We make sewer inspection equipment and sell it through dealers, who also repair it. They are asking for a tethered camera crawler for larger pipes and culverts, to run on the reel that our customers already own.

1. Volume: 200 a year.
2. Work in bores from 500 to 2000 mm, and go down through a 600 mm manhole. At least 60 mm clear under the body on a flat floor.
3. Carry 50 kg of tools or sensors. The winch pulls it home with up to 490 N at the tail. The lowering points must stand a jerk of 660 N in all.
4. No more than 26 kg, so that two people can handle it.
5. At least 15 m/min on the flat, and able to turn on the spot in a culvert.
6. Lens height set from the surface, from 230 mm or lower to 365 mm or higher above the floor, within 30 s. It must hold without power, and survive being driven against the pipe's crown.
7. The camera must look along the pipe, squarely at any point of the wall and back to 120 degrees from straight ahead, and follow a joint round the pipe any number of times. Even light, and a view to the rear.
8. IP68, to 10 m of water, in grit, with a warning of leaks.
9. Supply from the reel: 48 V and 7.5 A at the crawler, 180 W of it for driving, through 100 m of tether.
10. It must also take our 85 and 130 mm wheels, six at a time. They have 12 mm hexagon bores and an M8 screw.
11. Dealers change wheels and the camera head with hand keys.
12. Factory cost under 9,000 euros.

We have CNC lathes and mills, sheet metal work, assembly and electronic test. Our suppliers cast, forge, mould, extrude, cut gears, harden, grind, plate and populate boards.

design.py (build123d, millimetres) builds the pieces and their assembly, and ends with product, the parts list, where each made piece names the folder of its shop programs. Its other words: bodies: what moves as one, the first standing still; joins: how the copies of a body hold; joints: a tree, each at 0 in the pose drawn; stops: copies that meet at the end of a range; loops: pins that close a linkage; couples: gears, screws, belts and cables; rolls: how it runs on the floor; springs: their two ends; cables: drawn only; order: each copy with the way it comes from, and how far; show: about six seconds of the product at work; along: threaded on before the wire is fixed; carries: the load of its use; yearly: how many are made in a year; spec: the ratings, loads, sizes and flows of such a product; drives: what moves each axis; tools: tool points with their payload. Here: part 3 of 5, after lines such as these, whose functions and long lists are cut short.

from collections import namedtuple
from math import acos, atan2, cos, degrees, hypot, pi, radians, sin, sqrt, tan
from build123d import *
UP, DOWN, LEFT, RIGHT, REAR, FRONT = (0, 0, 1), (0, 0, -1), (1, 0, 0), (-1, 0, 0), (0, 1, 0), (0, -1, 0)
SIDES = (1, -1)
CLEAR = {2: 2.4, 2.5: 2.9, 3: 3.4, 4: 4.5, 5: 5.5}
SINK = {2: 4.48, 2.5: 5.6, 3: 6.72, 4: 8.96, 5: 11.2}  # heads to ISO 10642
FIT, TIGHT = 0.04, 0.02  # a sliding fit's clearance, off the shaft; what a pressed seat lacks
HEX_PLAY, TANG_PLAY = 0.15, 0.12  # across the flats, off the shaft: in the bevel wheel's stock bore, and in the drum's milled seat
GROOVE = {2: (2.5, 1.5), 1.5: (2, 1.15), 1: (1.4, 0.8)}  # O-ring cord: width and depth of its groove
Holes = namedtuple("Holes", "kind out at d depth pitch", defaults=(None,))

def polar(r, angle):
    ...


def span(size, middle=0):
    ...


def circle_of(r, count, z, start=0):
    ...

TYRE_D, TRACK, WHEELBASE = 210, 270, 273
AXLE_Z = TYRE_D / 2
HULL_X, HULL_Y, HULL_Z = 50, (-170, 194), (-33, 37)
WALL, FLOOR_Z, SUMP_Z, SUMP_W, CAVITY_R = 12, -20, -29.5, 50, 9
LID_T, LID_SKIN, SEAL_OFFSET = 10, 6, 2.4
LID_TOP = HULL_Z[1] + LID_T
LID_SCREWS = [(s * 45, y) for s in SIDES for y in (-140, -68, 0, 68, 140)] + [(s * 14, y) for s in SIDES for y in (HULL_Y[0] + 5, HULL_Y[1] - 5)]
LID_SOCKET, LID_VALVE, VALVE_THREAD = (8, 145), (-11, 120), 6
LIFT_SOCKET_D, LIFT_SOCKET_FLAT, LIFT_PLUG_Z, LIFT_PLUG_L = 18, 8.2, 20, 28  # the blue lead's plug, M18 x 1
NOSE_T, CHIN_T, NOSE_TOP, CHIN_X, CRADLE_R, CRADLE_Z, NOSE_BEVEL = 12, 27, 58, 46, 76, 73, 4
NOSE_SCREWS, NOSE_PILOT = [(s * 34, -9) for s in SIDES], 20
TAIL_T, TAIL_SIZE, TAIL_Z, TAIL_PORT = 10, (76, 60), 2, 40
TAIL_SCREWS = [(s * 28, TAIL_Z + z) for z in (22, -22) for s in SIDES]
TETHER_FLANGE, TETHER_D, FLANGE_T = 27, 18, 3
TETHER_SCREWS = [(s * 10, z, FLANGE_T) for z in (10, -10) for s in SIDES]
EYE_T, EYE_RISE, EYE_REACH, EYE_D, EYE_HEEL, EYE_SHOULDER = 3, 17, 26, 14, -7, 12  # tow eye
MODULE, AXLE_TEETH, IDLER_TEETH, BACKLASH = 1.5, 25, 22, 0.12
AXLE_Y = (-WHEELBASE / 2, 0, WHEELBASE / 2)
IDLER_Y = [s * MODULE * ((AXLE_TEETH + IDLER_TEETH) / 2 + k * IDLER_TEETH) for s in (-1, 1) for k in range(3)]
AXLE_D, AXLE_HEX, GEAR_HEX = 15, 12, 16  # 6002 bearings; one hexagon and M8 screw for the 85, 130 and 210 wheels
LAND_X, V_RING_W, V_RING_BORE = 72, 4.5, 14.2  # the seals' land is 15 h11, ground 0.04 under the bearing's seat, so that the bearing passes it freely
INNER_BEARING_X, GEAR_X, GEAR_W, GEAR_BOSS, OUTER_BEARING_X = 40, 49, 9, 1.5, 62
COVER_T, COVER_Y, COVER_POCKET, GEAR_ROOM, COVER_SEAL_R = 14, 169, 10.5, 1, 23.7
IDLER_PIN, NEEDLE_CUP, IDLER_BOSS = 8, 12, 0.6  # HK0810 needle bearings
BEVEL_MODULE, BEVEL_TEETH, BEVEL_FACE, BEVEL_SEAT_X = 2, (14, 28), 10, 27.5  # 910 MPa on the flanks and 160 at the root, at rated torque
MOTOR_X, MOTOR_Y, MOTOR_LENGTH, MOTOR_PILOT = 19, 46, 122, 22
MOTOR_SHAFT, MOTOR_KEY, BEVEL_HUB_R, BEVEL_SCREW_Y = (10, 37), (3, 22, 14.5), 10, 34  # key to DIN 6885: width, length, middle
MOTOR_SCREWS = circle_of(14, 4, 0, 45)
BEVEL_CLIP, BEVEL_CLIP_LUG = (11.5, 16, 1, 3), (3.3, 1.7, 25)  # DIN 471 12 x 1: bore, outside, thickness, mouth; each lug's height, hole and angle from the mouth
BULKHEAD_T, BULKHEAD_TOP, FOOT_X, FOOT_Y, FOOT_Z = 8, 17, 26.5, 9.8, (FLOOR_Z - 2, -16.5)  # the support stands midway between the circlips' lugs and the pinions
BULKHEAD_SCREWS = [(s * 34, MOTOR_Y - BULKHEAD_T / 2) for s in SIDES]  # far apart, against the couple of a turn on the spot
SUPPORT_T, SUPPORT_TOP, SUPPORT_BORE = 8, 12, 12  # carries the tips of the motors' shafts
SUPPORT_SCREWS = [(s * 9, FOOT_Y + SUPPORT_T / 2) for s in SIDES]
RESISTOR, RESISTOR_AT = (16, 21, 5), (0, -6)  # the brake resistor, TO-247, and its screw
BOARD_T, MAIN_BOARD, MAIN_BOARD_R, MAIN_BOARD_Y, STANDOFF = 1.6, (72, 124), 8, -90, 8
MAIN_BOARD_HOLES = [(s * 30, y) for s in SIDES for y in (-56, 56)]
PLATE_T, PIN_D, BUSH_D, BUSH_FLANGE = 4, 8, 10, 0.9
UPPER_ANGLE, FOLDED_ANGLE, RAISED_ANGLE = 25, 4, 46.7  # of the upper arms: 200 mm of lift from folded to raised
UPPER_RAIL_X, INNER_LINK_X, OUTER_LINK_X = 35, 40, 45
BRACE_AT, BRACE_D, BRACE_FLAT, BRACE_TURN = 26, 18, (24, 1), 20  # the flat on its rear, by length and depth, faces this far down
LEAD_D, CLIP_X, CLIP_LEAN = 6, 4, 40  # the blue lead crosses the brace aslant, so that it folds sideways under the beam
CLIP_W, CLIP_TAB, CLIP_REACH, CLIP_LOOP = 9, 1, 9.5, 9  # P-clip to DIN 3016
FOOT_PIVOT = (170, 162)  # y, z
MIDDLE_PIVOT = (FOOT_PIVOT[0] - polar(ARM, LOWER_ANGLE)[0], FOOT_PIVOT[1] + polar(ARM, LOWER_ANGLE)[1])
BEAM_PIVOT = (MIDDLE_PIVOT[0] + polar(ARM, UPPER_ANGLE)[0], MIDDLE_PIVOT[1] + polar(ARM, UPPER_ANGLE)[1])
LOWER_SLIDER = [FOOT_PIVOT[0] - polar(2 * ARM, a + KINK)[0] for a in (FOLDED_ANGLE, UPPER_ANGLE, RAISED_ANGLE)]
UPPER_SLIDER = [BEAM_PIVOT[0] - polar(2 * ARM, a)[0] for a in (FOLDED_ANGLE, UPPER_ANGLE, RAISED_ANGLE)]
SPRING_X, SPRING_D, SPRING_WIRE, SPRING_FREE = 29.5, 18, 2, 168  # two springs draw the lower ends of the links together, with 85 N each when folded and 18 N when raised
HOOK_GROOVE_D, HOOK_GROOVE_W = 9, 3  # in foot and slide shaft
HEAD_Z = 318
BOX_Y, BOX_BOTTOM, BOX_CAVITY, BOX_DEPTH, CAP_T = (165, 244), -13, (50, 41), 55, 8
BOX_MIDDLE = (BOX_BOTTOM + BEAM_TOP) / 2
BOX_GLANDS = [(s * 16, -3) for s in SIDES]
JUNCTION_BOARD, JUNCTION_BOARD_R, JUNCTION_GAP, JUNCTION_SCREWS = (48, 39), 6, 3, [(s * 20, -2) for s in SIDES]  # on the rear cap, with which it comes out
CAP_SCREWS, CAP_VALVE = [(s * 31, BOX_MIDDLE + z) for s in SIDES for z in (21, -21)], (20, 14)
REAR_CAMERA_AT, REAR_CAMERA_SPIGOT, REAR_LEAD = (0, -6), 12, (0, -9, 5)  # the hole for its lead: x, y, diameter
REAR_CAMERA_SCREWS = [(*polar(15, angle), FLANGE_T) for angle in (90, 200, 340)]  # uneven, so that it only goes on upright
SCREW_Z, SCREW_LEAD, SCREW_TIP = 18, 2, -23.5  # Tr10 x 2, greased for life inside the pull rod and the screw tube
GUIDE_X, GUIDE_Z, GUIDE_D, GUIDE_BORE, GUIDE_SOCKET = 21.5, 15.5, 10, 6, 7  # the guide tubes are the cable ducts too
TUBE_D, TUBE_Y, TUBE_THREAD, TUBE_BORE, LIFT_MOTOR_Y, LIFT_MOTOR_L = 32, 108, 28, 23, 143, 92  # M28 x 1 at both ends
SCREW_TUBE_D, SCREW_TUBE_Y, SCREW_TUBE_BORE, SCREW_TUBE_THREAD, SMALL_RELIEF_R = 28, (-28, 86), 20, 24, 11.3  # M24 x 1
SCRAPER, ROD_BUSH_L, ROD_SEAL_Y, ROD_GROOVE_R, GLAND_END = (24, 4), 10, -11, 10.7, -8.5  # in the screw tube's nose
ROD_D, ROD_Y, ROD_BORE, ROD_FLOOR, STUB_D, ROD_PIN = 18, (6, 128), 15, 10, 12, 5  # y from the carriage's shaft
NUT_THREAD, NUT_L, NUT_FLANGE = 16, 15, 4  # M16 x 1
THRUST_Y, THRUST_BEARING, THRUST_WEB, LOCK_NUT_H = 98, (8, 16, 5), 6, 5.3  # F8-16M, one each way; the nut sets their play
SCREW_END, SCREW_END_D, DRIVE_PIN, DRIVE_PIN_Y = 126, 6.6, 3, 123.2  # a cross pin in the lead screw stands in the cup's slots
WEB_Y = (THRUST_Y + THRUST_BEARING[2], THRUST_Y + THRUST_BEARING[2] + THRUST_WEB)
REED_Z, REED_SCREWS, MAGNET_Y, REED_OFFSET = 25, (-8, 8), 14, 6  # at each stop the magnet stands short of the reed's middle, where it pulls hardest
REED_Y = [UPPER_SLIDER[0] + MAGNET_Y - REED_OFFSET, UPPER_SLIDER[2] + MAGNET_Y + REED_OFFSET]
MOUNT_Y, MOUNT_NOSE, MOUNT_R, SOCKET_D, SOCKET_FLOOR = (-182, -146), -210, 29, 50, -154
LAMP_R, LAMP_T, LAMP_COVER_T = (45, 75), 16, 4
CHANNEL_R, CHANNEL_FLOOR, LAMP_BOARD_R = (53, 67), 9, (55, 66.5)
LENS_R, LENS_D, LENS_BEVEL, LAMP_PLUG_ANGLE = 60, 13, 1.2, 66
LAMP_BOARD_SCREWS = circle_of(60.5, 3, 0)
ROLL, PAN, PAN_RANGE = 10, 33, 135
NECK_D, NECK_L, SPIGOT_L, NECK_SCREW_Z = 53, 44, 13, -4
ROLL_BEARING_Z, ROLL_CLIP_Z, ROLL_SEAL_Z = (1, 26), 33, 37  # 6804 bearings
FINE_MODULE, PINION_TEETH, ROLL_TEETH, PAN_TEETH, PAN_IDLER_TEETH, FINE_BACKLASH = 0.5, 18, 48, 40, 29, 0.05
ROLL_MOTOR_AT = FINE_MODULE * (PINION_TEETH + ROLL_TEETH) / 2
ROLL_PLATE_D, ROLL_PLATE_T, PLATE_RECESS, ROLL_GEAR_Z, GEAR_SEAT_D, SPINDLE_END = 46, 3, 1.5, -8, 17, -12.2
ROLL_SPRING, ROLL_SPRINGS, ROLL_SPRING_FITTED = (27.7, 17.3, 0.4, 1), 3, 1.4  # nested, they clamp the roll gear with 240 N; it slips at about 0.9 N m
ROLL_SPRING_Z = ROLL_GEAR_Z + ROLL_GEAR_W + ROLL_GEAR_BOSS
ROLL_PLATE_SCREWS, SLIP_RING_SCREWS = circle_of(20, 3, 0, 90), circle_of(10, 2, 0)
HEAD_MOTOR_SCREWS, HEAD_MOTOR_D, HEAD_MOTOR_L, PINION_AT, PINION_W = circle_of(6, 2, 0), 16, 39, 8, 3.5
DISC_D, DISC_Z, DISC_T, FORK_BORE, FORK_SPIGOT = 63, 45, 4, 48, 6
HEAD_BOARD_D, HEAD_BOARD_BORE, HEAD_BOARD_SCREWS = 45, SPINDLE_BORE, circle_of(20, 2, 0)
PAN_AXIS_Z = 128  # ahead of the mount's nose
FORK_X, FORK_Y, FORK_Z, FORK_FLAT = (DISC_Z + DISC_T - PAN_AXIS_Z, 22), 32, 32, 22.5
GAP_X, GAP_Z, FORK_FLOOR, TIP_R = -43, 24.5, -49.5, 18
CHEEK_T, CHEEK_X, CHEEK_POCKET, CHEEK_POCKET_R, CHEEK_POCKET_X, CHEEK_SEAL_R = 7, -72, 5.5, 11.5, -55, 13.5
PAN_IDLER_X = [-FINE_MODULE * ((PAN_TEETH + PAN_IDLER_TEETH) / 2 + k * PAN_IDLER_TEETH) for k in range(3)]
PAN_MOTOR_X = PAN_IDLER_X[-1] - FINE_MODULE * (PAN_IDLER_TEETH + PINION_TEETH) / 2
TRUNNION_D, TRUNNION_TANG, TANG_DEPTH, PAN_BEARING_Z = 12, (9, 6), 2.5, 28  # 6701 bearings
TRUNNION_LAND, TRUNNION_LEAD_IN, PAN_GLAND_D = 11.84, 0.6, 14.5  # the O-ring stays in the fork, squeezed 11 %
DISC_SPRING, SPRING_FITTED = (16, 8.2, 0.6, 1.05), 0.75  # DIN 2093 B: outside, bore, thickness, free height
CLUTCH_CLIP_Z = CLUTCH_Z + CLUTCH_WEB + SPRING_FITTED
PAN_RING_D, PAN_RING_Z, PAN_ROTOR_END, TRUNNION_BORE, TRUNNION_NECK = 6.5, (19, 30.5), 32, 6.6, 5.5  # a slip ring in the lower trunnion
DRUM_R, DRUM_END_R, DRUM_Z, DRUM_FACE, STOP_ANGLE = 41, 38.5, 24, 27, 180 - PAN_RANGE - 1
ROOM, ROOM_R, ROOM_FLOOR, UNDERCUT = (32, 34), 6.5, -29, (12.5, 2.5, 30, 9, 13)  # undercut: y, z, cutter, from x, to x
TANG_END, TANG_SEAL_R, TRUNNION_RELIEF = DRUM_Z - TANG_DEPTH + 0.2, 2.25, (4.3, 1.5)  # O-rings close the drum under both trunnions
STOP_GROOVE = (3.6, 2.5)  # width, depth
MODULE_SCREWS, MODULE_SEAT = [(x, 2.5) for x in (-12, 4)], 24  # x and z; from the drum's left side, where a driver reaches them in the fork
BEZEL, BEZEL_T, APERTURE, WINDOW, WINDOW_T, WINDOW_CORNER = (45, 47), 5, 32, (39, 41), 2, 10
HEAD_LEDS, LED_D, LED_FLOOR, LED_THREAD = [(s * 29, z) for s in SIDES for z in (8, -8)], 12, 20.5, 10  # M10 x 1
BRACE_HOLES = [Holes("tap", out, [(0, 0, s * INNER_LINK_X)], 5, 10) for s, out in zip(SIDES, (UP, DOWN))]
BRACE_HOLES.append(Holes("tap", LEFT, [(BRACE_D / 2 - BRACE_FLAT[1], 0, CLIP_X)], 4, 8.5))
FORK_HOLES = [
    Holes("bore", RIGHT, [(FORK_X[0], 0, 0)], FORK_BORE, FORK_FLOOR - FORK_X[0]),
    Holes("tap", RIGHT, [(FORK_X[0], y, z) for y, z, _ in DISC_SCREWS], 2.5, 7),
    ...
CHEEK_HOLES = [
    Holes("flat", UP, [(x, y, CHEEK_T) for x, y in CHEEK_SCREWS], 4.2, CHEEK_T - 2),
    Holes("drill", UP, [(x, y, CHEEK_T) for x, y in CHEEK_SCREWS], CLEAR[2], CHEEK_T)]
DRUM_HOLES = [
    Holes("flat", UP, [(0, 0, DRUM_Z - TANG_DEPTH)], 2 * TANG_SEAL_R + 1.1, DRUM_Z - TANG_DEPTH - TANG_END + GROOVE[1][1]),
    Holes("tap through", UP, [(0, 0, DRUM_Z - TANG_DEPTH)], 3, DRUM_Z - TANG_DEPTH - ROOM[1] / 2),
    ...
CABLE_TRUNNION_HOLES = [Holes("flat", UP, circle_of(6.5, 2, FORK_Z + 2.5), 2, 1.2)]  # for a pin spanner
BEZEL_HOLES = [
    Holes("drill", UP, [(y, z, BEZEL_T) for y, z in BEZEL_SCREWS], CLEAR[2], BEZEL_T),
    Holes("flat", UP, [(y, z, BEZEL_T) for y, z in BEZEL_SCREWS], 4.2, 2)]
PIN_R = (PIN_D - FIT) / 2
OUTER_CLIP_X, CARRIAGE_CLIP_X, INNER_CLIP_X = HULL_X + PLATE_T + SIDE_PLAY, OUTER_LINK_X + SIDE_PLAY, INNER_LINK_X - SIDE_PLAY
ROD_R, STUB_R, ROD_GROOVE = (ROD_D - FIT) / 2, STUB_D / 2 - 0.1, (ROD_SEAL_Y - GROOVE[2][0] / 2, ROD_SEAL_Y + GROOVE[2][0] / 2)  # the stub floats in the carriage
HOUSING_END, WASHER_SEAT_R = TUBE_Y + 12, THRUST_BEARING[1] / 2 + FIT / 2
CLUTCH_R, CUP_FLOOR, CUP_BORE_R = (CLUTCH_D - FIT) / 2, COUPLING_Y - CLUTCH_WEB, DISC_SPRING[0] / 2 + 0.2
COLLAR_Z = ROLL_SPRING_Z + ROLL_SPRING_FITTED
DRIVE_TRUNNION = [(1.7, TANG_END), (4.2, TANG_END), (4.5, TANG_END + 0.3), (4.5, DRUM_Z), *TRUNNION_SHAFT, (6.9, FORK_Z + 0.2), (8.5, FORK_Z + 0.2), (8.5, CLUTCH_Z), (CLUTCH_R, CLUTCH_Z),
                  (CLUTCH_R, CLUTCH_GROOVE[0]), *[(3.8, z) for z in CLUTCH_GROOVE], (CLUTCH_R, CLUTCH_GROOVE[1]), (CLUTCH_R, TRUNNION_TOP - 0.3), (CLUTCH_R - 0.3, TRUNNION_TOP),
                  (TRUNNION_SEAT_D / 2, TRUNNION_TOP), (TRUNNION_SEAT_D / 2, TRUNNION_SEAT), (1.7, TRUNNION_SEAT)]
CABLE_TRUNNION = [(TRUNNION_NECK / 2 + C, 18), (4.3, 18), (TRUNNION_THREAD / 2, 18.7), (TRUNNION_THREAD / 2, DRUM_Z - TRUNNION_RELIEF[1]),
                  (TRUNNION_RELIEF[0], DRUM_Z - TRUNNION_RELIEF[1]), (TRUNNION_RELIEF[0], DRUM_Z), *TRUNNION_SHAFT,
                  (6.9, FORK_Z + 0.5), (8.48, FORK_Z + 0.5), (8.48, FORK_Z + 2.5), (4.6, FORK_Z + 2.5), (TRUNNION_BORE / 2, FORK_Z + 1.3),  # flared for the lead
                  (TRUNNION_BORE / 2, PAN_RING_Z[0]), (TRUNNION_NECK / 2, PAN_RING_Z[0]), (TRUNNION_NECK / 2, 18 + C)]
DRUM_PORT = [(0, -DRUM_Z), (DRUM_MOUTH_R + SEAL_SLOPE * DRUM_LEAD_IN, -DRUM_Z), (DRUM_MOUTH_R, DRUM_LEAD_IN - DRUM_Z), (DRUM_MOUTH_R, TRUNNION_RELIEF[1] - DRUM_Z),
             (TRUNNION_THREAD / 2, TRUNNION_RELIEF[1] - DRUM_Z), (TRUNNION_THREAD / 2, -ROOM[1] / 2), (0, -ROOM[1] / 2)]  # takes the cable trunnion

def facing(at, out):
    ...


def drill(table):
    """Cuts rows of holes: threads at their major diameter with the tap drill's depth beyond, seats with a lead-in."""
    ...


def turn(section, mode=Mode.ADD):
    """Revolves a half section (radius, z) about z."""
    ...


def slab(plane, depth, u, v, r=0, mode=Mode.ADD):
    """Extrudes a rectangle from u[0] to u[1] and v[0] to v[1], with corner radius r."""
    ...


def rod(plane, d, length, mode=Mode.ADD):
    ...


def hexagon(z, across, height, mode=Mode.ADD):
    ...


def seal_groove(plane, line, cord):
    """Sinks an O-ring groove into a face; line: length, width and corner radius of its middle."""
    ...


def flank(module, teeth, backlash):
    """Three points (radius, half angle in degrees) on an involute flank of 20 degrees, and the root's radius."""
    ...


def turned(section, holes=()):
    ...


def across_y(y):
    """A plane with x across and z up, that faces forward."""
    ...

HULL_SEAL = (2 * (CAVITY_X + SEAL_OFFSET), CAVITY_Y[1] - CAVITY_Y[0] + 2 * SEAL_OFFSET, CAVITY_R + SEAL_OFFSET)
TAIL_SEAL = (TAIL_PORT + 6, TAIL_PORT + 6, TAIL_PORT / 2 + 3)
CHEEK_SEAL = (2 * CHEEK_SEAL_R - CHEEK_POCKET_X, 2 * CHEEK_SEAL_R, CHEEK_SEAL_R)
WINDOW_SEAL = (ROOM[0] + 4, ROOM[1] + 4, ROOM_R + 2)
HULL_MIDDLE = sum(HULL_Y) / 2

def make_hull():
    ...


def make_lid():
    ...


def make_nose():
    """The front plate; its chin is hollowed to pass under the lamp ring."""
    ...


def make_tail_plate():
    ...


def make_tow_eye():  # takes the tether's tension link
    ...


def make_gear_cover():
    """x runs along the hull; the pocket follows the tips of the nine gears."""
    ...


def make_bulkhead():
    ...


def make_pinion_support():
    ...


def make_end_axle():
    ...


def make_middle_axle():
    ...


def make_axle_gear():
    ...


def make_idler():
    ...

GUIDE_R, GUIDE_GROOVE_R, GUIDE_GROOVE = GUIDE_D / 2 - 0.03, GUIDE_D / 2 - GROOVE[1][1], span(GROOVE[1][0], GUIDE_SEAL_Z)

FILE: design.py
def make_fork():
    with BuildPart() as fork:
        with BuildSketch() as plan:
            with Locations((sum(FORK_X) / 2, 0)):
                Rectangle(FORK_X[1] - FORK_X[0], 2 * FORK_Y)
            chamfer(plan.vertices().group_by(Axis.X)[-1], TIP_R)
        extrude(amount=FORK_Z, both=True)
        with BuildSketch(Plane.YZ.offset(FORK_X[0])) as section:
            Rectangle(2 * FORK_Y, 2 * FORK_Z)
            chamfer(section.vertices(), FORK_Z - FORK_FLAT)
        extrude(amount=FORK_X[1] - FORK_X[0], mode=Mode.INTERSECT)
        with BuildSketch():  # the rear tapers down to the spindle's disc
            Polygon((FORK_X[0], DISC_D / 2), (FORK_X[0] + 12, DISC_D / 2 + 12), (FORK_X[0], DISC_D / 2 + 12), align=None)
        revolve(axis=Axis.X, mode=Mode.SUBTRACT)
        slab(Plane.YZ.offset(GAP_X), FORK_X[1] - GAP_X, span(2 * FORK_Y), span(2 * GAP_Z), mode=Mode.SUBTRACT)
        drill(FORK_HOLES)
    return fork.part

def make_cheek_cover():
    """Hides the pan gears on one arm, the camera's lead on the other."""
    cut = TIP_R - FORK_Y + FORK_FLAT
    with BuildPart() as cover:
        with BuildSketch():
            Polygon((CHEEK_X, -12), (CHEEK_X + 10, -FORK_FLAT), (FORK_X[1] - cut, -FORK_FLAT), (FORK_X[1], cut - FORK_FLAT), (FORK_X[1], FORK_FLAT - cut),
                    (FORK_X[1] - cut, FORK_FLAT), (CHEEK_X + 10, FORK_FLAT), (CHEEK_X, 12), align=None)
        extrude(amount=CHEEK_T)
        chamfer(cover.edges().group_by(Axis.Z)[-1], CHEEK_T - 1.5)
        slab(Plane.XY, CHEEK_POCKET, (CHEEK_POCKET_X - CHEEK_POCKET_R, CHEEK_POCKET_R), span(2 * CHEEK_POCKET_R), CHEEK_POCKET_R, Mode.SUBTRACT)
        seal_groove(Plane(origin=(CHEEK_POCKET_X / 2, 0, 0), x_dir=LEFT, z_dir=DOWN), CHEEK_SEAL, 1.5)
        drill(CHEEK_HOLES)
    return cover.part


def make_camera_drum():
    width, depth = STOP_GROOVE
    with BuildPart() as drum:
        with BuildSketch(Plane.XZ):
            with BuildLine():
                ThreePointArc((DRUM_END_R, -DRUM_Z), (DRUM_R, 0), (DRUM_END_R, DRUM_Z))
                Polyline((DRUM_END_R, DRUM_Z), (0, DRUM_Z), (0, -DRUM_Z), (DRUM_END_R, -DRUM_Z))
            make_face()
        revolve(axis=Axis.Z)
        split(bisect_by=Plane.YZ.offset(DRUM_FACE), keep=Keep.BOTTOM)
        slab(Plane.YZ.offset(ROOM_FLOOR), DRUM_FACE - ROOM_FLOOR, span(ROOM[0]), span(ROOM[1]), ROOM_R, Mode.SUBTRACT)
        y, z, cutter, x0, x1 = UNDERCUT  # opens the way to the lamps' leads
        slab(Plane.YZ.offset(x0), x1 - x0, span(2 * y + cutter), span(2 * z + cutter), cutter / 2, Mode.SUBTRACT)
        seal_groove(Plane.YZ.offset(DRUM_FACE), WINDOW_SEAL, 1.5)
        slab(Plane.XY.offset(DRUM_Z), -TANG_DEPTH, span(TRUNNION_TANG[0] + FIT), span(TRUNNION_TANG[1]), 1.1, Mode.SUBTRACT)
        with BuildSketch(Plane.XY.offset(DRUM_Z)):  # the pan stop's groove
            with BuildLine(mode=Mode.PRIVATE) as path:
                CenterArc((0, 0), -PAN_IDLER_X[0], STOP_ANGLE, 360 - 2 * STOP_ANGLE)
            SlotArc(path.edge(), width)
        extrude(amount=-depth, mode=Mode.SUBTRACT)
        turn(DRUM_PORT, Mode.SUBTRACT)
        drill(DRUM_HOLES)
    return drum.part


def make_bezel():
    with BuildPart() as bezel:
        slab(Plane.XY, BEZEL_T, span(BEZEL[0]), span(BEZEL[1]), 3.5)
        slab(Plane.XY, WINDOW_T, span(WINDOW[0] + 0.2), span(WINDOW[1] + 0.2), WINDOW_CORNER, Mode.SUBTRACT)
        rod(Plane.XY, APERTURE, BEZEL_T, Mode.SUBTRACT)
        drill([Holes("sink", UP, [(0, 0, BEZEL_T)], APERTURE + 4, 0), *BEZEL_HOLES])
    return bezel.part


def make_drive_trunnion():
    with BuildPart() as trunnion:
        turn(DRIVE_TRUNNION)
        for s in SIDES:  # flats that drive the drum
            slab(Plane.XY.offset(DRUM_Z), -TANG_DEPTH, span(10), (s * (TRUNNION_TANG[1] - TANG_PLAY) / 2, s * 6), mode=Mode.SUBTRACT)
    return trunnion.part


def make_cable_trunnion():
    return turned(CABLE_TRUNNION, CABLE_TRUNNION_HOLES)


# ---- Boards

def board(outer, holes, d, inner=None):
    """A bare board: a rectangle (two sizes and a radius) or a disc, with its mounting holes, and an opening (x, y, diameter)."""
    with BuildPart() as piece:
        with BuildSketch():
            RectangleRounded(*outer) if isinstance(outer, tuple) else Circle(outer / 2)
            if inner:
                with Locations(inner[:2]):
                    Circle(inner[2] / 2, mode=Mode.SUBTRACT)
            with Locations(*holes):
                Circle(d / 2, mode=Mode.SUBTRACT)
        extrude(amount=BOARD_T)
    return piece.part


def make_main_board():
    return board((*MAIN_BOARD, MAIN_BOARD_R), MAIN_BOARD_HOLES, 3.2)


def make_junction_board():
    return board((*JUNCTION_BOARD, JUNCTION_BOARD_R), JUNCTION_SCREWS, 3.2, REAR_LEAD)


def make_head_board():
    return board(HEAD_BOARD_D, HEAD_BOARD_SCREWS, 2.2, (0, 0, HEAD_BOARD_BORE))


def make_lamp_board():
    return board(2 * LAMP_BOARD_R[1], LAMP_BOARD_SCREWS, 2.2, (0, 0, 2 * LAMP_BOARD_R[0]))


# ---- Standard parts and bought units

CAP_HEAD = {2: (3.8, 1.5), 2.5: (4.5, 2), 3: (5.5, 2.5), 4: (7, 3), 5: (8.5, 4), 8: (13, 6)}  # ISO 4762: head, key
SMALL_KEY = {2: 1.3, 2.5: 1.5, 3: 2, 4: 2.5, 5: 3}


def screw(head, d, length, key, socket):
    """head: its half section from the shank's rim to the axis."""
    with BuildPart() as piece:
        turn([(0, -length), (0.4 * d, -length), (d / 2, 0.1 * d - length), *head])
        hexagon(head[-1][1], key, -socket, Mode.SUBTRACT)
    return piece.part


def make_cap_screw(d, length):
    r = CAP_HEAD[d][0] / 2
    return screw([(d / 2, 0), (r, 0), (r, 0.9 * d), (r - 0.1 * d, d), (0, d)], d, length, CAP_HEAD[d][1], 0.55 * d)


def make_button_screw(d, length):
    return screw([(d / 2, 0), (0.95 * d, 0), (0.95 * d, 0.08 * d), (0.75 * d, 0.34 * d), (0.4 * d, 0.55 * d), (0, 0.55 * d)], d, length, SMALL_KEY[d], 0.35 * d)


def make_countersunk_screw(d, length):
    return screw([(d / 2, (d - SINK[d]) / 2), (SINK[d] / 2, 0), (0, 0)], d, length, SMALL_KEY[d], 0.4 * d)


def make_set_screw(d, length):
    return screw([(d / 2, 0), (0, 0)], d, length, d / 2, 0.4 * d)


def make_shoulder_screw():
    """ISO 7379, 8 x 16, M6; the shoulder's end lies at z = 0."""
    return screw([(3, 0), (PIN_R, 0), (PIN_R, 16), (6.5, 16), (6.5, 21), (6, 21.5), (0, 21.5)], 6, 11, 4, 3.3)


def make_passage_plug():
    return screw([(3, 0), (4.5, 0), (4.5, 2), (4, 2.5), (0, 2.5)], 6, 5, 3, 2.5)


def make_ring(bore, outside, width, c=0):
    """A washer, bush or bearing ring; c breaks its edges."""
    a, b = bore / 2, outside / 2
    return turned([(a + c, 0), (b - c, 0), (b, c), (b, width - c), (b - c, width), (a + c, width), (a, width - c), (a, c)] if c else [(a, 0), (b, 0), (b, width), (a, width)])


def make_bearing(bore, outside, width):
    """The inner and the outer ring."""
    parting = bore + 0.317 * (outside - bore)
    return make_ring(bore, parting, width, 0.3), make_ring(parting + 0.1, outside, width, 0.3)


def make_dowel(d, length):
    return turned([(0, 0), (d / 2 - 0.3, 0), (d / 2, 0.5), (d / 2, length - 0.5), (d / 2 - 0.3, length), (0, length)])


def make_flanged_bush():
    """The flange lies below z = 0."""
    return turned([(PIN_D / 2 + 0.01, -BUSH_FLANGE), (7.5, -BUSH_FLANGE), (7.5, 0), (BUSH_D / 2, 0), (BUSH_D / 2, PLATE_T), (PIN_D / 2 + 0.01, PLATE_T)])


def make_clip(bore, outside, thickness, mouth):
    """An E-clip or circlip, open toward +x."""
    with BuildPart() as clip:
        turn([(bore / 2, 0), (outside / 2, 0), (outside / 2, thickness), (bore / 2, thickness)])
        slab(Plane.XY, thickness, (0, outside), span(mouth), mode=Mode.SUBTRACT)
    return clip.part


def make_bevel_clip():
    """The circlip of a bevel wheel, with its two lugs."""
    (bore, _, thickness, _), (height, hole, angle) = BEVEL_CLIP, BEVEL_CLIP_LUG
    with BuildPart() as clip:
        add(make_clip(*BEVEL_CLIP))
        for s in SIDES:
            lug = Plane.XY.shift_origin((*polar((bore + height) / 2, s * angle), 0))
            rod(lug, height, thickness)
            rod(lug, hole, thickness, Mode.SUBTRACT)
    return clip.part


def make_thin_nut(d, across, height):
    with BuildPart() as nut:
        hexagon(0, across, height)
        rod(Plane.XY, d, height, Mode.SUBTRACT)
    return nut.part


def make_thrust_bearing(bore, outside, height):
    """The shaft's washer, and the housing's washer with the balls, which stands on z = 0."""
    shaft_washer = [(bore / 2, height - 1.5), (outside / 2 - 0.1, height - 1.5), (outside / 2 - 0.1, height), (bore / 2, height)]
    return turned(shaft_washer), make_ring(bore + 0.2, outside, height - 1.6)


def make_disc_spring(outside, bore, t, free):
    """Unloaded; its rim stands on z = 0."""
    return turned([(outside / 2, 0), (outside / 2, t), (bore / 2, free), (bore / 2, free - t)])


def make_lift_spring():
    r, length = (SPRING_D - SPRING_WIRE) / 2, FOOT_PIVOT[0] - LOWER_SLIDER[1] + HOOK_GROOVE_D
    inside = r - SPRING_WIRE / 2
    with BuildPart() as spring:
        turn([(inside, 2 * inside), (SPRING_D / 2, 2 * inside), (SPRING_D / 2, length - 2 * inside), (inside, length - 2 * inside)])
        for s, end in zip(SIDES, (0, length)):
            with BuildLine(Plane.YZ, mode=Mode.PRIVATE) as hook:
                Line((r, end + s * (2 * inside + 1)), (r, end + s * inside))
                CenterArc((0, end + s * inside), r, 0, -s * 130)
            with BuildSketch(Plane.XY.offset(end + s * (2 * inside + 1))):
                with Locations((0, r)):
                    Circle(SPRING_WIRE / 2 - 0.02)
            sweep(path=hook.wire())
    return spring.part


def make_cable_clip():
    """A P-clip with its rubber liner, about its screw; the lead runs along y."""
    with BuildPart() as clip:
        slab(Plane.XY, CLIP_TAB, (-CLIP_W / 2, CLIP_REACH), span(CLIP_W))
        loop = across_y(CLIP_W / 2).shift_origin((CLIP_REACH, CLIP_W / 2, CLIP_LOOP / 2))
        rod(loop, CLIP_LOOP, CLIP_W)
        rod(loop, LEAD_D, CLIP_W, Mode.SUBTRACT)
        rod(Plane.XY, 4.3, CLIP_TAB, Mode.SUBTRACT)
    return clip.part


def make_o_ring(line, cord):
    """As it lies in its groove, about its middle plane; line as for seal_groove."""
    u, v, r = line
    with BuildPart() as ring:
        if u == v == 2 * r:
            Torus(r, cord / 2)
        else:
            with BuildSketch(mode=Mode.PRIVATE) as path:
                SlotOverall(u, v) if v == 2 * r else RectangleRounded(u, v, r)
            with BuildSketch(Plane.YZ):
                with Locations((v / 2, 0)):
                    Circle(cord / 2)
            sweep(path=path.wire())
    return ring.part


def round_line(r):
    return 2 * r, 2 * r, r


GUIDE_SEAL, THREAD_SEAL = [round_line(r + GROOVE[1][1] / 2) for r in (GUIDE_GROOVE_R, TRUNNION_RELIEF[0])]
TETHER_SEAL, LIFT_SOCKET_SEAL, REAR_CAMERA_SEAL = [round_line(r) for r in (10.75, 10.75, 8.75)]  # in their flanges
SCREW_TUBE_SEAL, ROD_SEAL, PAN_SEAL = [round_line(r) for r in (SMALL_RELIEF_R + GROOVE[1.5][1] / 2, (ROD_R + ROD_GROOVE_R) / 2, (TRUNNION_LAND + PAN_GLAND_D) / 4)]


def make_shaft_seal(shaft, outside, w=7):
    """Lip seal for pressure: its case backs a short lip, close to the shaft. The air side lies on z = 0."""
    r, h = shaft / 2, (outside - shaft) / 2
    case = [(0.93, 0), (1, 0.1), (1, 0.9), (0.93, 1), (0.76, 1), (0.72, 0.95), (0.72, 0.28)]
    lip = [(0.35, 0.28), (0.3, 0.4), (0.41, 0.5), (0.36, 0.68), (0.3, 0.75), (0.2, 0.75), (0, 0.55), (0.08, 0.3), (0.08, 0)]
    return turned([(r + a * h, b * w) for a, b in case] + [(r + a * w, b * w) for a, b in lip])


def make_twin_lip_seal(shaft, outside, w=7):
    """Two short sprung lips on a web that backs them against pressure: one holds the water out, the other the fill gas in."""
    r, h = shaft / 2, (outside - shaft) / 2
    half = [(r + a * h, b * w) for a, b in ((1, 0.1), (0.93, 0), (0.76, 0), (0.72, 0.05), (0.72, 0.42))]
    half += [(r + a * w, b * w) for a, b in ((0.35, 0.42), (0.41, 0.33), (0.36, 0.15), (0.2, 0.1), (0, 0.25), (0.08, 0.42))]
    return turned(half + [(x, w - z) for x, z in half[::-1]])


def make_v_ring():
    """Is stretched over the axle, and turns with it; its lip wipes the face at z = 0."""
    return turned([(V_RING_BORE / 2, V_RING_W), (V_RING_BORE / 2, 1.8), (10.4, 0), (10.8, 0.5), (8.8, 1.9), (9.8, 2.2), (9.8, V_RING_W)])


def make_scraper():
    """Its lip lies at z = 0, toward the dirt."""
    r, w = SCRAPER[0] / 2, SCRAPER[1]
    return turned([(ROD_R, 0), (ROD_R + 0.6, 0), (10.4, 1.8), (r - 0.8, 1.8), (r - 0.8, 0.5), (r, 0.5), (r, w), (ROD_R + 0.8, w), (ROD_R + 0.6, 2)])


def make_bevel_gear(teeth, mate, section, start=0):
    """A stock straight bevel gear; its apex is the origin, its body lies along +z, a tooth at the angle start."""
    m, cone = BEVEL_MODULE, atan2(teeth, mate)
    reach = m * teeth / 2 / sin(cone)
    virtual = teeth / cos(cone)
    points, root = flank(m, virtual, 2 * BACKLASH)
    points = [(root - 0.3, points[0][1]), *points]

    def tooth(scale):
        outline = [polar(r, s * a) for s in SIDES for r, a in points[::s]]
        up = [(u - m * virtual / 2, v) for u, v in outline]
        return Face(Wire.make_polygon([Vector(reach * sin(cone) + u * cos(cone), v, reach * cos(cone) - u * sin(cone)) * scale for u, v in up]))

    small = 1 - BEVEL_FACE / reach
    foot = (reach * sin(cone) - 1.25 * m * cos(cone), reach * cos(cone) + 1.25 * m * sin(cone))
    with BuildPart(mode=Mode.PRIVATE) as one:
        loft([tooth(0.995), tooth(small + 0.005)], ruled=True)
    with BuildPart() as piece:
        turn([(foot[0] * small, foot[1] * small), foot, (foot[0] - 1.5 * cos(cone), foot[1] + 1.5 * sin(cone)), *section])
        with PolarLocations(0, teeth, start):
            add(one.part)
    return piece.part


def make_bevel_wheel():
    back, seat = INNER_BEARING_X - MOTOR_X, BEVEL_SEAT_X - MOTOR_X
    with BuildPart() as wheel:
        add(make_bevel_gear(*BEVEL_TEETH[::-1], [(20, 17.5), (17, 15), (9.5, 15), (9.5, back), (5, back), (5, seat), (13, seat)]))
        hexagon(0, AXLE_HEX, back, Mode.SUBTRACT)
    return wheel.part


def make_bevel_pinion():
    r, back = MOTOR_SHAFT[0] / 2, MOTOR_Y - 3
    with BuildPart() as pinion:
        add(make_bevel_gear(*BEVEL_TEETH, [(BEVEL_HUB_R, 30), (BEVEL_HUB_R, back), (r, back), (r, 19.8)], 180 / BEVEL_TEETH[0]))
        slab(Plane.XY, back, (0, r + 1.4), span(MOTOR_KEY[0]), mode=Mode.SUBTRACT)
        drill([Holes("tap through", RIGHT, [(-BEVEL_HUB_R, 0, BEVEL_SCREW_Y)], 4, 6)])
    return pinion.part


def make_gear_motor(d, lengths, pilot, screws, thread, depth, shaft):
    """The case: gearhead, motor and encoder below the face at z = 0."""
    gearhead, motor, whole = lengths
    r, bore = d / 2, shaft / 2 + 0.02
    return turned([(bore, pilot[1]), (pilot[0] / 2 - 0.02, pilot[1]), (pilot[0] / 2 - 0.02, 0), (r - 0.5, 0), (r, -0.5), (r, -gearhead), (r - 0.3, -gearhead), (r - 0.3, -motor),
                   (0.8 * r, -motor), (0.8 * r, -whole), (0, -whole), (0, -8), (bore, -8)], [Holes("drill", UP, screws, thread, depth)])


def make_motor_shaft(d, length, key=None, flat=0):
    """The output, with a key (width, length, middle) or a flat."""
    with BuildPart() as shaft:
        turn([(0, -7.9), (d / 2, -7.9), (d / 2, length - 0.3), (d / 2 - 0.3, length), (0, length)])
        if key:
            slab(Plane.YZ, d / 2 + 0.4 * key[0], span(key[0]), span(*key[1:]), key[0] / 2)
        else:
            slab(Plane.YZ.offset(d / 2 - 0.5), 1, span(d), (length - flat, length), mode=Mode.SUBTRACT)
    return shaft.part


def make_lead_screw():
    """Tr10 x 2 with its end machined for two thrust bearings, an M8 x 1 nut and the drive pin; z is the beam's y."""
    r = SCREW_END_D / 2
    return turned([(0, SCREW_TIP), (4, SCREW_TIP), (5, SCREW_TIP + 1), (5, THRUST_Y), (4, THRUST_Y), (4, HOUSING_END), (r, HOUSING_END + 0.5), (r, SCREW_END), (0, SCREW_END)],
                  [Holes("ream", LEFT, [(r, 0, DRIVE_PIN_Y)], DRIVE_PIN - TIGHT, SCREW_END_D)])


def make_lead_nut():
    """Screws into the pull rod; its flange runs in the screw tube, and has two flats."""
    r = SCREW_TUBE_BORE / 2 - 0.05
    with BuildPart() as nut:
        turn([(5.02, -NUT_L), (NUT_THREAD / 2 - 0.5, -NUT_L), (NUT_THREAD / 2, 0.5 - NUT_L), (NUT_THREAD / 2, 0), (r, 0), (r, NUT_FLANGE), (5.02, NUT_FLANGE)])
        for s in SIDES:
            slab(Plane.XY, NUT_FLANGE, span(2 * r), (s * ROD_D / 2, s * r), mode=Mode.SUBTRACT)
    return nut.part


def fitting(thread, length, across, collar, top, bore=0):
    """A threaded fitting: its thread below z = 0, a hexagon."""
    with BuildPart() as piece:
        turn([(bore / 2, -length), (thread / 2 - 0.5, -length), (thread / 2, 0.5 - length), (thread / 2, 0), (across / 2 - 0.1, 0), (across / 2 - 0.1, collar), *top, (bore / 2, top[-1][1])])
        hexagon(0, across, collar)
        if bore:
            rod(Plane.XY, bore, collar, Mode.SUBTRACT)
    return piece.part


def make_gland():
    return fitting(12, 6, 14, 4.6, [(6, 4.6), (6, 7), (7.5, 7), (7.5, 15), (5, 19)], 6.5)


def make_fill_valve():
    return fitting(VALVE_THREAD, 5, 9, 3, [(3, 3), (3, 4), (3.8, 4), (3.8, 9), (3, 10)])


def make_tether_socket():
    r = TETHER_D / 2 - 0.05
    with BuildPart() as socket:
        turn([(0, -14), (r, -14), (r, 0), (10, 0), (10, 11), (11, 11), (11, 22), (10.5, 23), (8.5, 23), (8.5, 12), (0, 12)])
        slab(Plane.XY, FLANGE_T, span(TETHER_FLANGE), span(TETHER_FLANGE), 3)
        drill([Holes("drill", UP, TETHER_SCREWS, CLEAR[3], FLANGE_T)])
        seal_groove(-Plane.XY, TETHER_SEAL, 1.5)
    return socket.part


def make_lift_socket():
    """Goes in from under the lid, whose top is z = 0."""
    r = LIFT_SOCKET_D / 2
    with BuildPart() as socket:
        turn([(0, -14), (7, -14), (7, -LID_SKIN - 2.5), (12.5, -LID_SKIN - 2.5), (12.5, -LID_SKIN), (r, -LID_SKIN), (r, 11.5), (r - 0.5, 12), (0, 12)])
        slab(Plane.XY.offset(-LID_SKIN), LID_SKIN + 12, (LIFT_SOCKET_FLAT - 0.05, r), span(2 * r), mode=Mode.SUBTRACT)
        seal_groove(Plane.XY.offset(-LID_SKIN), LIFT_SOCKET_SEAL, 1.5)
    return socket.part


def make_lift_plug():
    """Angled forward; its coupling nut screws onto the socket."""
    r = LIFT_SOCKET_D / 2
    with BuildPart() as plug:
        turn([(r, 5), (11, 5), (11, 14), (8, 15), (8, LIFT_PLUG_Z + 5), (6, LIFT_PLUG_Z + 7), (0, LIFT_PLUG_Z + 7), (0, 12), (r, 12)])
        outlet = Plane.XZ.shift_origin((0, 0, LIFT_PLUG_Z))
        rod(outlet, 12, LIFT_PLUG_L - 8)
        rod(outlet, 9, LIFT_PLUG_L)
    return plug.part


def make_rear_camera():
    r = REAR_CAMERA_SPIGOT / 2 - 0.05
    with BuildPart() as camera:
        turn([(0, -9), (r, -9), (r, 0), (18, 0), (18, FLANGE_T), (11.5, FLANGE_T), (11.5, 13), (10.5, 14), (10, 14), (10, 13), (4, 13), (3, 14), (0, 14)])
        with Locations(*circle_of(7, 6, 13)):
            Cylinder(1.6, 1.6)
        drill([Holes("drill", UP, REAR_CAMERA_SCREWS, CLEAR[3], FLANGE_T)])
        seal_groove(-Plane.XY, REAR_CAMERA_SEAL, 1.5)
    return camera.part


def make_brake_resistor():
    """About its screw; the leads leave toward -y."""
    with BuildPart() as resistor:
        slab(Plane.XY, RESISTOR[2], span(RESISTOR[0]), (6 - RESISTOR[1], 6), 0.5)
        rod(Plane.XY, 3.6, RESISTOR[2], Mode.SUBTRACT)
    return resistor.part


def make_standoff():
    with BuildPart() as standoff:
        hexagon(0, 5.5, STANDOFF)
        rod(Plane.XY, 3, -6)
        rod(Plane.XY.offset(STANDOFF), 3, -6, Mode.SUBTRACT)
    return standoff.part


def make_reed_switch():
    with BuildPart() as switch:
        slab(Plane.XY, 2.5, span(23), span(7), 1)
        slab(Plane.XY, 4.5, span(9), span(7), 1)
        drill([Holes("drill", UP, [(u, 0, 2.5) for u in REED_SCREWS], 3.2, 2.5)])
    return switch.part


def make_plug_pair(size):
    with BuildPart() as plug:
        slab(Plane.XY, size[2], span(size[0]), span(size[1]), 0.5)
    return plug.part


def make_slip_ring():
    """The capsule; its flange lies below z = 0."""
    with BuildPart() as capsule:
        rod(Plane.XY, 12.4, 22)
        slab(Plane.XY, -1.5, span(26), span(14), 7)
        rod(Plane.XY.offset(22), 5.04, -8, Mode.SUBTRACT)
        drill([Holes("drill", UP, SLIP_RING_SCREWS, CLEAR[2], 1.5)])
    return capsule.part


def make_slip_ring_rotor():
    return turned([(0, 14.1), (2.48, 14.1), (2.48, 28), (0, 28)])


def make_pan_slip_ring():
    """The capsule, and its rotor."""
    (start, end), r = PAN_RING_Z, PAN_RING_D / 2
    return (turned([(0, start), (r, start), (r, end), (1.42, end), (1.42, end - 6), (0, end - 6)]),
            turned([(0, end - 5.9), (1.38, end - 5.9), (1.38, PAN_ROTOR_END), (0, PAN_ROTOR_END)]))


def make_angle_sensor():
    with BuildPart() as sensor:
        slab(Plane.XY, 3, span(4), span(7), 0.5)
    return sensor.part


def make_lens():
    """A collimator over one LED of the lamp ring, just under the window."""
    top = LAMP_T - CHANNEL_FLOOR - BOARD_T - 0.2
    return turned([(2.8, 0), (3.5, 0), (LENS_D / 2, top - 1.2), (LENS_D / 2, top), (LENS_D / 2 - 1.2, top), (3, top - 1.5), (2, top - 0.6), (0, top - 0.3), (0, 2.2), (2.8, 2.2)])


def make_head_led():
    """A sealed lamp; its shoulder lies on z = 0."""
    r = LED_D / 2 - 0.1
    return turned([(0, -5), (LED_THREAD / 2 - 0.5, -5), (LED_THREAD / 2, -4.5), (LED_THREAD / 2, 0), (r, 0), (r, 3.5), (4.7, 5), (3, 6.4), (0, 7)])


def make_window():
    with BuildPart() as window:
        slab(Plane.XY, WINDOW_T, span(WINDOW[0]), span(WINDOW[1]), WINDOW_CORNER)
    return window.part


def make_zoom_camera():
    """The 10x zoom block with its laser pointer, in the drum's axes."""
    with BuildPart() as camera:
        slab(Plane.YZ.offset(ROOM_FLOOR + 2), 45, (0.5 - ROOM[0] / 2, ROOM[0] / 2), (-12, ROOM[1] / 2 - 0.5), ROOM_R)
        rod(Plane.YZ.offset(18), 23, 7)
        rod(Plane.YZ.offset(25), 18, -1, Mode.SUBTRACT)
        rod(Plane.YZ.offset(18).shift_origin((18, 10, 10)), 4, 6)
        drill([Holes("drill", REAR, [(x, ROOM[0] / 2, z) for x, z in MODULE_SCREWS], 2.5, 4.5)])
    return camera.part


# ---- Places

def across(s, x, y, z, angle=0):
    """On side s (1: left), x from the middle plane, facing out; its y is up."""
    return Location(Plane(origin=(s * x, y, z), x_dir=(0, s, 0), z_dir=(s, 0, 0))) * Rot(0, 0, angle)


def inward(s, x, y, z):
    return across(-s, -x, y, z)


def upright(s, x, y, z, angle=0):
    """A side plate whose inner face stands x from the middle plane."""
    return across(1, x if s > 0 else -x - PLATE_T, y, z, angle)


def forward(x, y, z):
    return Location(Plane(origin=(x, y, z), x_dir=LEFT, z_dir=FRONT))


def backward(x, y, z):
    return Location(Plane(origin=(x, y, z), x_dir=RIGHT, z_dir=REAR))


def seats(frame, points, z, over=False):
    """Screws at these points of a frame, with their heads bearing at z; over: put in from below."""
    return [frame * Pos(p[0], p[1], z) * Rot(180 * over, 0, 0) for p in points]


def meshed(angle, teeth, mate, toward):
    """The angle at which a gear meshes with one that stands at angle and sees it toward that direction."""
    return toward + 180 + 180 / mate - (angle - toward) * teeth / mate


def point(frame, x=0, y=0, z=0):
    return [round(v, 3) for v in (frame * Pos(x, y, z)).position]


def way(frame, direction=UP):
    return [round(v, 5) for v in (frame * Pos(*direction)).position - frame.position]


CHASSIS, BEAM, OVER = Pos(0, 0, AXLE_Z), Pos(0, 0, HEAD_Z), Rot(180, 0, 0)
AXLES = [across(s, 0, y, AXLE_Z, 180 if y else 0) for s in SIDES for y in AXLE_Y]
END_AXLES, MIDDLE_AXLES = [AXLES[k] for k in (0, 2, 3, 5)], AXLES[1::3]
WHEELS = [a * Pos(0, 0, TRACK / 2) for a in END_AXLES]
IDLERS = [across(s, HULL_X, y, AXLE_Z, 180 / IDLER_TEETH * ((s * y > 0) == (k % 3 != 1))) for s in SIDES for k, y in enumerate(IDLER_Y)]
CARRIERS = [across(s, HULL_X + COVER_T, y, AXLE_Z) for s in SIDES for y in AXLE_Y]
MOTORS = [Location(Plane(origin=(s * MOTOR_X, MOTOR_Y, AXLE_Z), x_dir=(-s, 0, 0), z_dir=FRONT)) for s in SIDES]
BEVEL_PINIONS = [m * Pos(0, 0, MOTOR_Y) * OVER for m in MOTORS]
TAIL = backward(0, HULL_Y[1], AXLE_Z + TAIL_Z)
MAIN_BOARD_AT = CHASSIS * Pos(0, MAIN_BOARD_Y, FLOOR_Z + STANDOFF)
LOWER_SLIDE, UPPER_SLIDE = (LOWER_SLIDER[1], FOOT_PIVOT[1]), (UPPER_SLIDER[1], BEAM_PIVOT[1])
BRACE_AXIS = tuple(a + b for a, b in zip(MIDDLE_PIVOT, polar(BRACE_AT, 180 - UPPER_ANGLE)))
SPRING_ENDS = (LOWER_SLIDER[1] - HOOK_GROOVE_D / 2, FOOT_PIVOT[0] + HOOK_GROOVE_D / 2)
BRACE_PLACE = across(1, 0, *BRACE_AXIS, -BRACE_TURN)
LEAD_CLIP = BRACE_PLACE * Location(Plane(origin=BRACE_HOLES[2].at[0], x_dir=DOWN, z_dir=LEFT)) * Rot(0, 0, -CLIP_LEAN)
SCREW = backward(0, 0, HEAD_Z + SCREW_Z)
LIFT_MOTOR = forward(0, LIFT_MOTOR_Y, HEAD_Z + SCREW_Z)
CARRIAGE = BEAM * Pos(0, UPPER_SLIDER[1], 0)
ROD = SCREW * Pos(0, 0, UPPER_SLIDER[1])
GUIDES = [backward(s * GUIDE_X, MOUNT_Y[1] - GUIDE_SOCKET + 0.2, HEAD_Z + GUIDE_Z) for s in SIDES]
BOX_GLANDS_AT = [forward(x, BOX_Y[0], HEAD_Z + z) for x, z in BOX_GLANDS]
REEDS = [inward(1, UPPER_RAIL_X, y, HEAD_Z + REED_Z) for y in REED_Y]
REAR_CAP = backward(0, BOX_Y[1], HEAD_Z + BOX_MIDDLE)
REAR_CAMERA = REAR_CAP * Pos(*REAR_CAMERA_AT, CAP_T)
JUNCTION_AT = forward(0, BOX_Y[1] - 2 - JUNCTION_GAP, HEAD_Z + BOX_MIDDLE)
LIFT_SOCKET = CHASSIS * Pos(*LID_SOCKET, LID_TOP)
LAMP = forward(0, MOUNT_Y[0], HEAD_Z)
NECK_AT = forward(0, MOUNT_NOSE, HEAD_Z)
ROLL_PLATE = NECK_AT * Pos(0, 0, -SPIGOT_L - ROLL_PLATE_T)
SPINDLE_AT = NECK_AT * Rot(0, 0, ROLL)
FORK = SPINDLE_AT * Location(Plane(origin=(0, 0, PAN_AXIS_Z), x_dir=UP, z_dir=REAR))
ARMS = [FORK, FORK * OVER]
DRUM = FORK * Rot(0, 0, -PAN)
FACE = DRUM * Plane.YZ.offset(DRUM_FACE).location
HEAD_MOTORS = [ROLL_PLATE * Pos(0, -ROLL_MOTOR_AT, 0), FORK * Pos(PAN_MOTOR_X, 0, GAP_Z) * Rot(0, 0, 90)]
PAN_TRAIN = [PAN_TEETH, *[PAN_IDLER_TEETH] * 3, PINION_TEETH]
PAN_ANGLES = [-PAN]
for pair in zip(PAN_TRAIN, PAN_TRAIN[1:]):
    PAN_ANGLES.append(meshed(PAN_ANGLES[-1], *pair, 180))

PINIONS = [HEAD_MOTORS[0] * Pos(0, 0, PINION_AT) * Rot(0, 0, meshed(ROLL, ROLL_TEETH, PINION_TEETH, 270)),
           FORK * Pos(PAN_MOTOR_X, 0, GAP_Z + PINION_AT) * Rot(0, 0, PAN_ANGLES[-1])]

if __name__ == "__main__":
    axle_inner, axle_outer = make_bearing(AXLE_D, 32, 9)
    thrust_inner, thrust_outer = make_thrust_bearing(*THRUST_BEARING)
    roll_inner, roll_outer = make_bearing(20, 32, 7)
    pan_inner, pan_outer = make_bearing(TRUNNION_D, 18, 4)
    pan_capsule, pan_rotor = make_pan_slip_ring()
    axle_bearings = [a * Pos(0, 0, x) for x in (INNER_BEARING_X, OUTER_BEARING_X) for a in AXLES]
    thrust_bearings = [SCREW * Pos(0, 0, WEB_Y[0]) * OVER, SCREW * Pos(0, 0, WEB_Y[1])]
    roll_bearings = [NECK_AT * Pos(0, 0, z) for z in ROLL_BEARING_Z]
    pan_bearings = [a * Pos(0, 0, PAN_BEARING_Z) for a in ARMS]
    pivot_bushes = [*[inward(s, INNER_LINK_X + PLATE_T, *p) for s in SIDES for p in (FOOT_PIVOT, UPPER_SLIDE)],
                    *[across(s, OUTER_LINK_X, *p) for s in SIDES for p in (MIDDLE_PIVOT, BEAM_PIVOT)]]
    slide_bushes = [*[across(s, HULL_X - 0.05, *LOWER_SLIDE) for s in SIDES], *[inward(s, UPPER_RAIL_X + PLATE_T + 0.05, *UPPER_SLIDE) for s in SIDES]]
    clips = [across(s, x, *p, 270) for x, p in ((OUTER_CLIP_X + 0.02, FOOT_PIVOT), (OUTER_CLIP_X + 0.02, LOWER_SLIDE), (CARRIAGE_CLIP_X + 0.02, UPPER_SLIDE),
                                                (INNER_CLIP_X - 0.92, MIDDLE_PIVOT)) for s in SIDES]
    roll_springs = [SPINDLE_AT * Pos(0, 0, (ROLL_SPRING_Z + COLLAR_Z + ROLL_SPRING[3]) / 2 + (k - 1) * ROLL_SPRING[2]) * OVER for k in range(ROLL_SPRINGS)]
    clutch_clips = [DRUM * Pos(0, 0, CLUTCH_CLIP_Z), SCREW * Pos(0, 0, CUP_FLOOR - SPRING_FITTED) * OVER]
    cover_x, groove, fine_groove = HULL_X + COVER_T, GROOVE[2][1] / 2, GROOVE[1.5][1] / 2

    def each(piece, places):
        return [place * piece for place in places]

    assembly = Compound(children=[
        CHASSIS * make_hull(),  # Hull-1
        CHASSIS * make_lid(),  # Lid-1
        CHASSIS * Pos(0, HULL_MIDDLE, HULL_Z[1] - groove) * make_o_ring(HULL_SEAL, 2),  # Lid seal-1
        *each(make_cap_screw(4, 12), seats(CHASSIS, LID_SCREWS, LID_TOP - 4.5)),  # Lid screw
        CHASSIS * Pos(0, HULL_Y[0], 0) * make_nose(),  # Nose-1
        *each(make_cap_screw(5, 25), seats(forward(0, HULL_Y[0], AXLE_Z), NOSE_SCREWS, CHIN_T - 9)),  # Nose screw
        TAIL * make_tail_plate(),  # Tail plate-1
        TAIL * Pos(0, 0, groove) * make_o_ring(TAIL_SEAL, 2),  # Tail seal-1
        TAIL * Pos(0, 0, TAIL_T) * make_tether_socket(),  # Tether socket-1
        TAIL * Pos(0, 0, TAIL_T + fine_groove) * make_o_ring(TETHER_SEAL, 1.5),  # Tether socket seal-1
        *each(make_cap_screw(3, 8), seats(TAIL, TETHER_SCREWS, TAIL_T + FLANGE_T)),  # Tether socket screw
        TAIL * Pos(0, TAIL_SCREWS[0][1] - TAIL_Z, TAIL_T) * make_tow_eye(),  # Tow eye-1
        *each(make_cap_screw(4, 20), seats(TAIL * Pos(0, -TAIL_Z, 0), TAIL_SCREWS[:2], TAIL_T + EYE_T)),  # Tow eye screw
        *each(make_cap_screw(4, 16), seats(TAIL * Pos(0, -TAIL_Z, 0), TAIL_SCREWS[2:], TAIL_T)),  # Tail screw
        *each(make_fill_valve(), [CHASSIS * Pos(*LID_VALVE, LID_TOP), REAR_CAP * Pos(*CAP_VALVE, CAP_T)]),  # Fill valve
        LIFT_SOCKET * make_lift_socket(),  # Lift socket-1
        LIFT_SOCKET * Pos(0, 0, -LID_SKIN - fine_groove) * make_o_ring(LIFT_SOCKET_SEAL, 1.5),  # Lift socket seal-1
        LIFT_SOCKET * make_thin_nut(LIFT_SOCKET_D, 22, 3),  # Lift socket nut-1
        LIFT_SOCKET * make_lift_plug(),  # Lift plug-1
        BOX_GLANDS_AT[1] * make_gland(),  # Cable gland-1
        BOX_GLANDS_AT[0] * make_gland(),  # Twin gland-1
        *each(make_standoff(), seats(MAIN_BOARD_AT, MAIN_BOARD_HOLES, -STANDOFF)),  # Standoff
        MAIN_BOARD_AT * make_main_board(),  # Main board-1
        *each(make_cap_screw(3, 6), seats(MAIN_BOARD_AT, MAIN_BOARD_HOLES, BOARD_T)),  # Main board screw
        CHASSIS * Pos(*RESISTOR_AT, FLOOR_Z) * make_brake_resistor(),  # Brake resistor-1
        CHASSIS * Pos(*RESISTOR_AT, FLOOR_Z + RESISTOR[2]) * make_cap_screw(3, 10),  # Brake resistor screw-1

        CHASSIS * make_bulkhead(),  # Bulkhead-1
        *each(make_cap_screw(4, 45), seats(CHASSIS, BULKHEAD_SCREWS, BULKHEAD_TOP)),  # Bulkhead screw
        *each(make_gear_motor(36, (48, 110, MOTOR_LENGTH), (MOTOR_PILOT, 2.5), MOTOR_SCREWS, 3, 6, MOTOR_SHAFT[0]), MOTORS),  # Drive motor
        *each(make_motor_shaft(*MOTOR_SHAFT, MOTOR_KEY), MOTORS),  # Drive motor shaft
        *each(make_cap_screw(3, 12), [p for m in MOTORS for p in seats(m, MOTOR_SCREWS, BULKHEAD_T)]),  # Drive motor screw
        *each(make_bevel_pinion(), BEVEL_PINIONS),  # Bevel pinion
        *each(make_set_screw(4, 4), [p * facing((-MOTOR_SHAFT[0] / 2 - 4, 0, BEVEL_SCREW_Y), RIGHT) for p in BEVEL_PINIONS]),  # Pinion set screw
        CHASSIS * make_pinion_support(),  # Pinion support-1
        *each(make_ring(MOTOR_SHAFT[0] + FIT, SUPPORT_BORE, SUPPORT_T), [backward(s * MOTOR_X, FOOT_Y, AXLE_Z) for s in SIDES]),  # Support bush
        *each(make_cap_screw(4, 40), seats(CHASSIS, SUPPORT_SCREWS, SUPPORT_TOP)),  # Support screw
        *each(make_bevel_wheel(), [a * Pos(0, 0, MOTOR_X) for a in MIDDLE_AXLES]),  # Bevel wheel
        *each(make_bevel_clip(), [a * Pos(0, 0, BEVEL_SEAT_X - 1.05) for a in MIDDLE_AXLES]),  # Bevel circlip
        *each(make_end_axle(), END_AXLES),  # End axle
        *each(make_middle_axle(), MIDDLE_AXLES),  # Middle axle
        *each(make_axle_gear(), [a * Pos(0, 0, GEAR_X) for a in AXLES]),  # Axle gear
        *each(axle_inner, axle_bearings),  # Axle bearing inner ring
        *each(axle_outer, axle_bearings),  # Axle bearing outer ring
        *each(make_dowel(IDLER_PIN, 20), [p * Pos(0, 0, -8) for p in IDLERS]),  # Idler pin
        *each(make_ring(IDLER_PIN + FIT, NEEDLE_CUP, 10, 0.3), [p * Pos(0, 0, 0.25) for p in IDLERS]),  # Idler bearing
        *each(make_idler(), [p * Pos(0, 0, 0.15) for p in IDLERS]),  # Idler
        *each(make_gear_cover(), [across(s, HULL_X, 0, AXLE_Z) for s in SIDES]),  # Gear cover
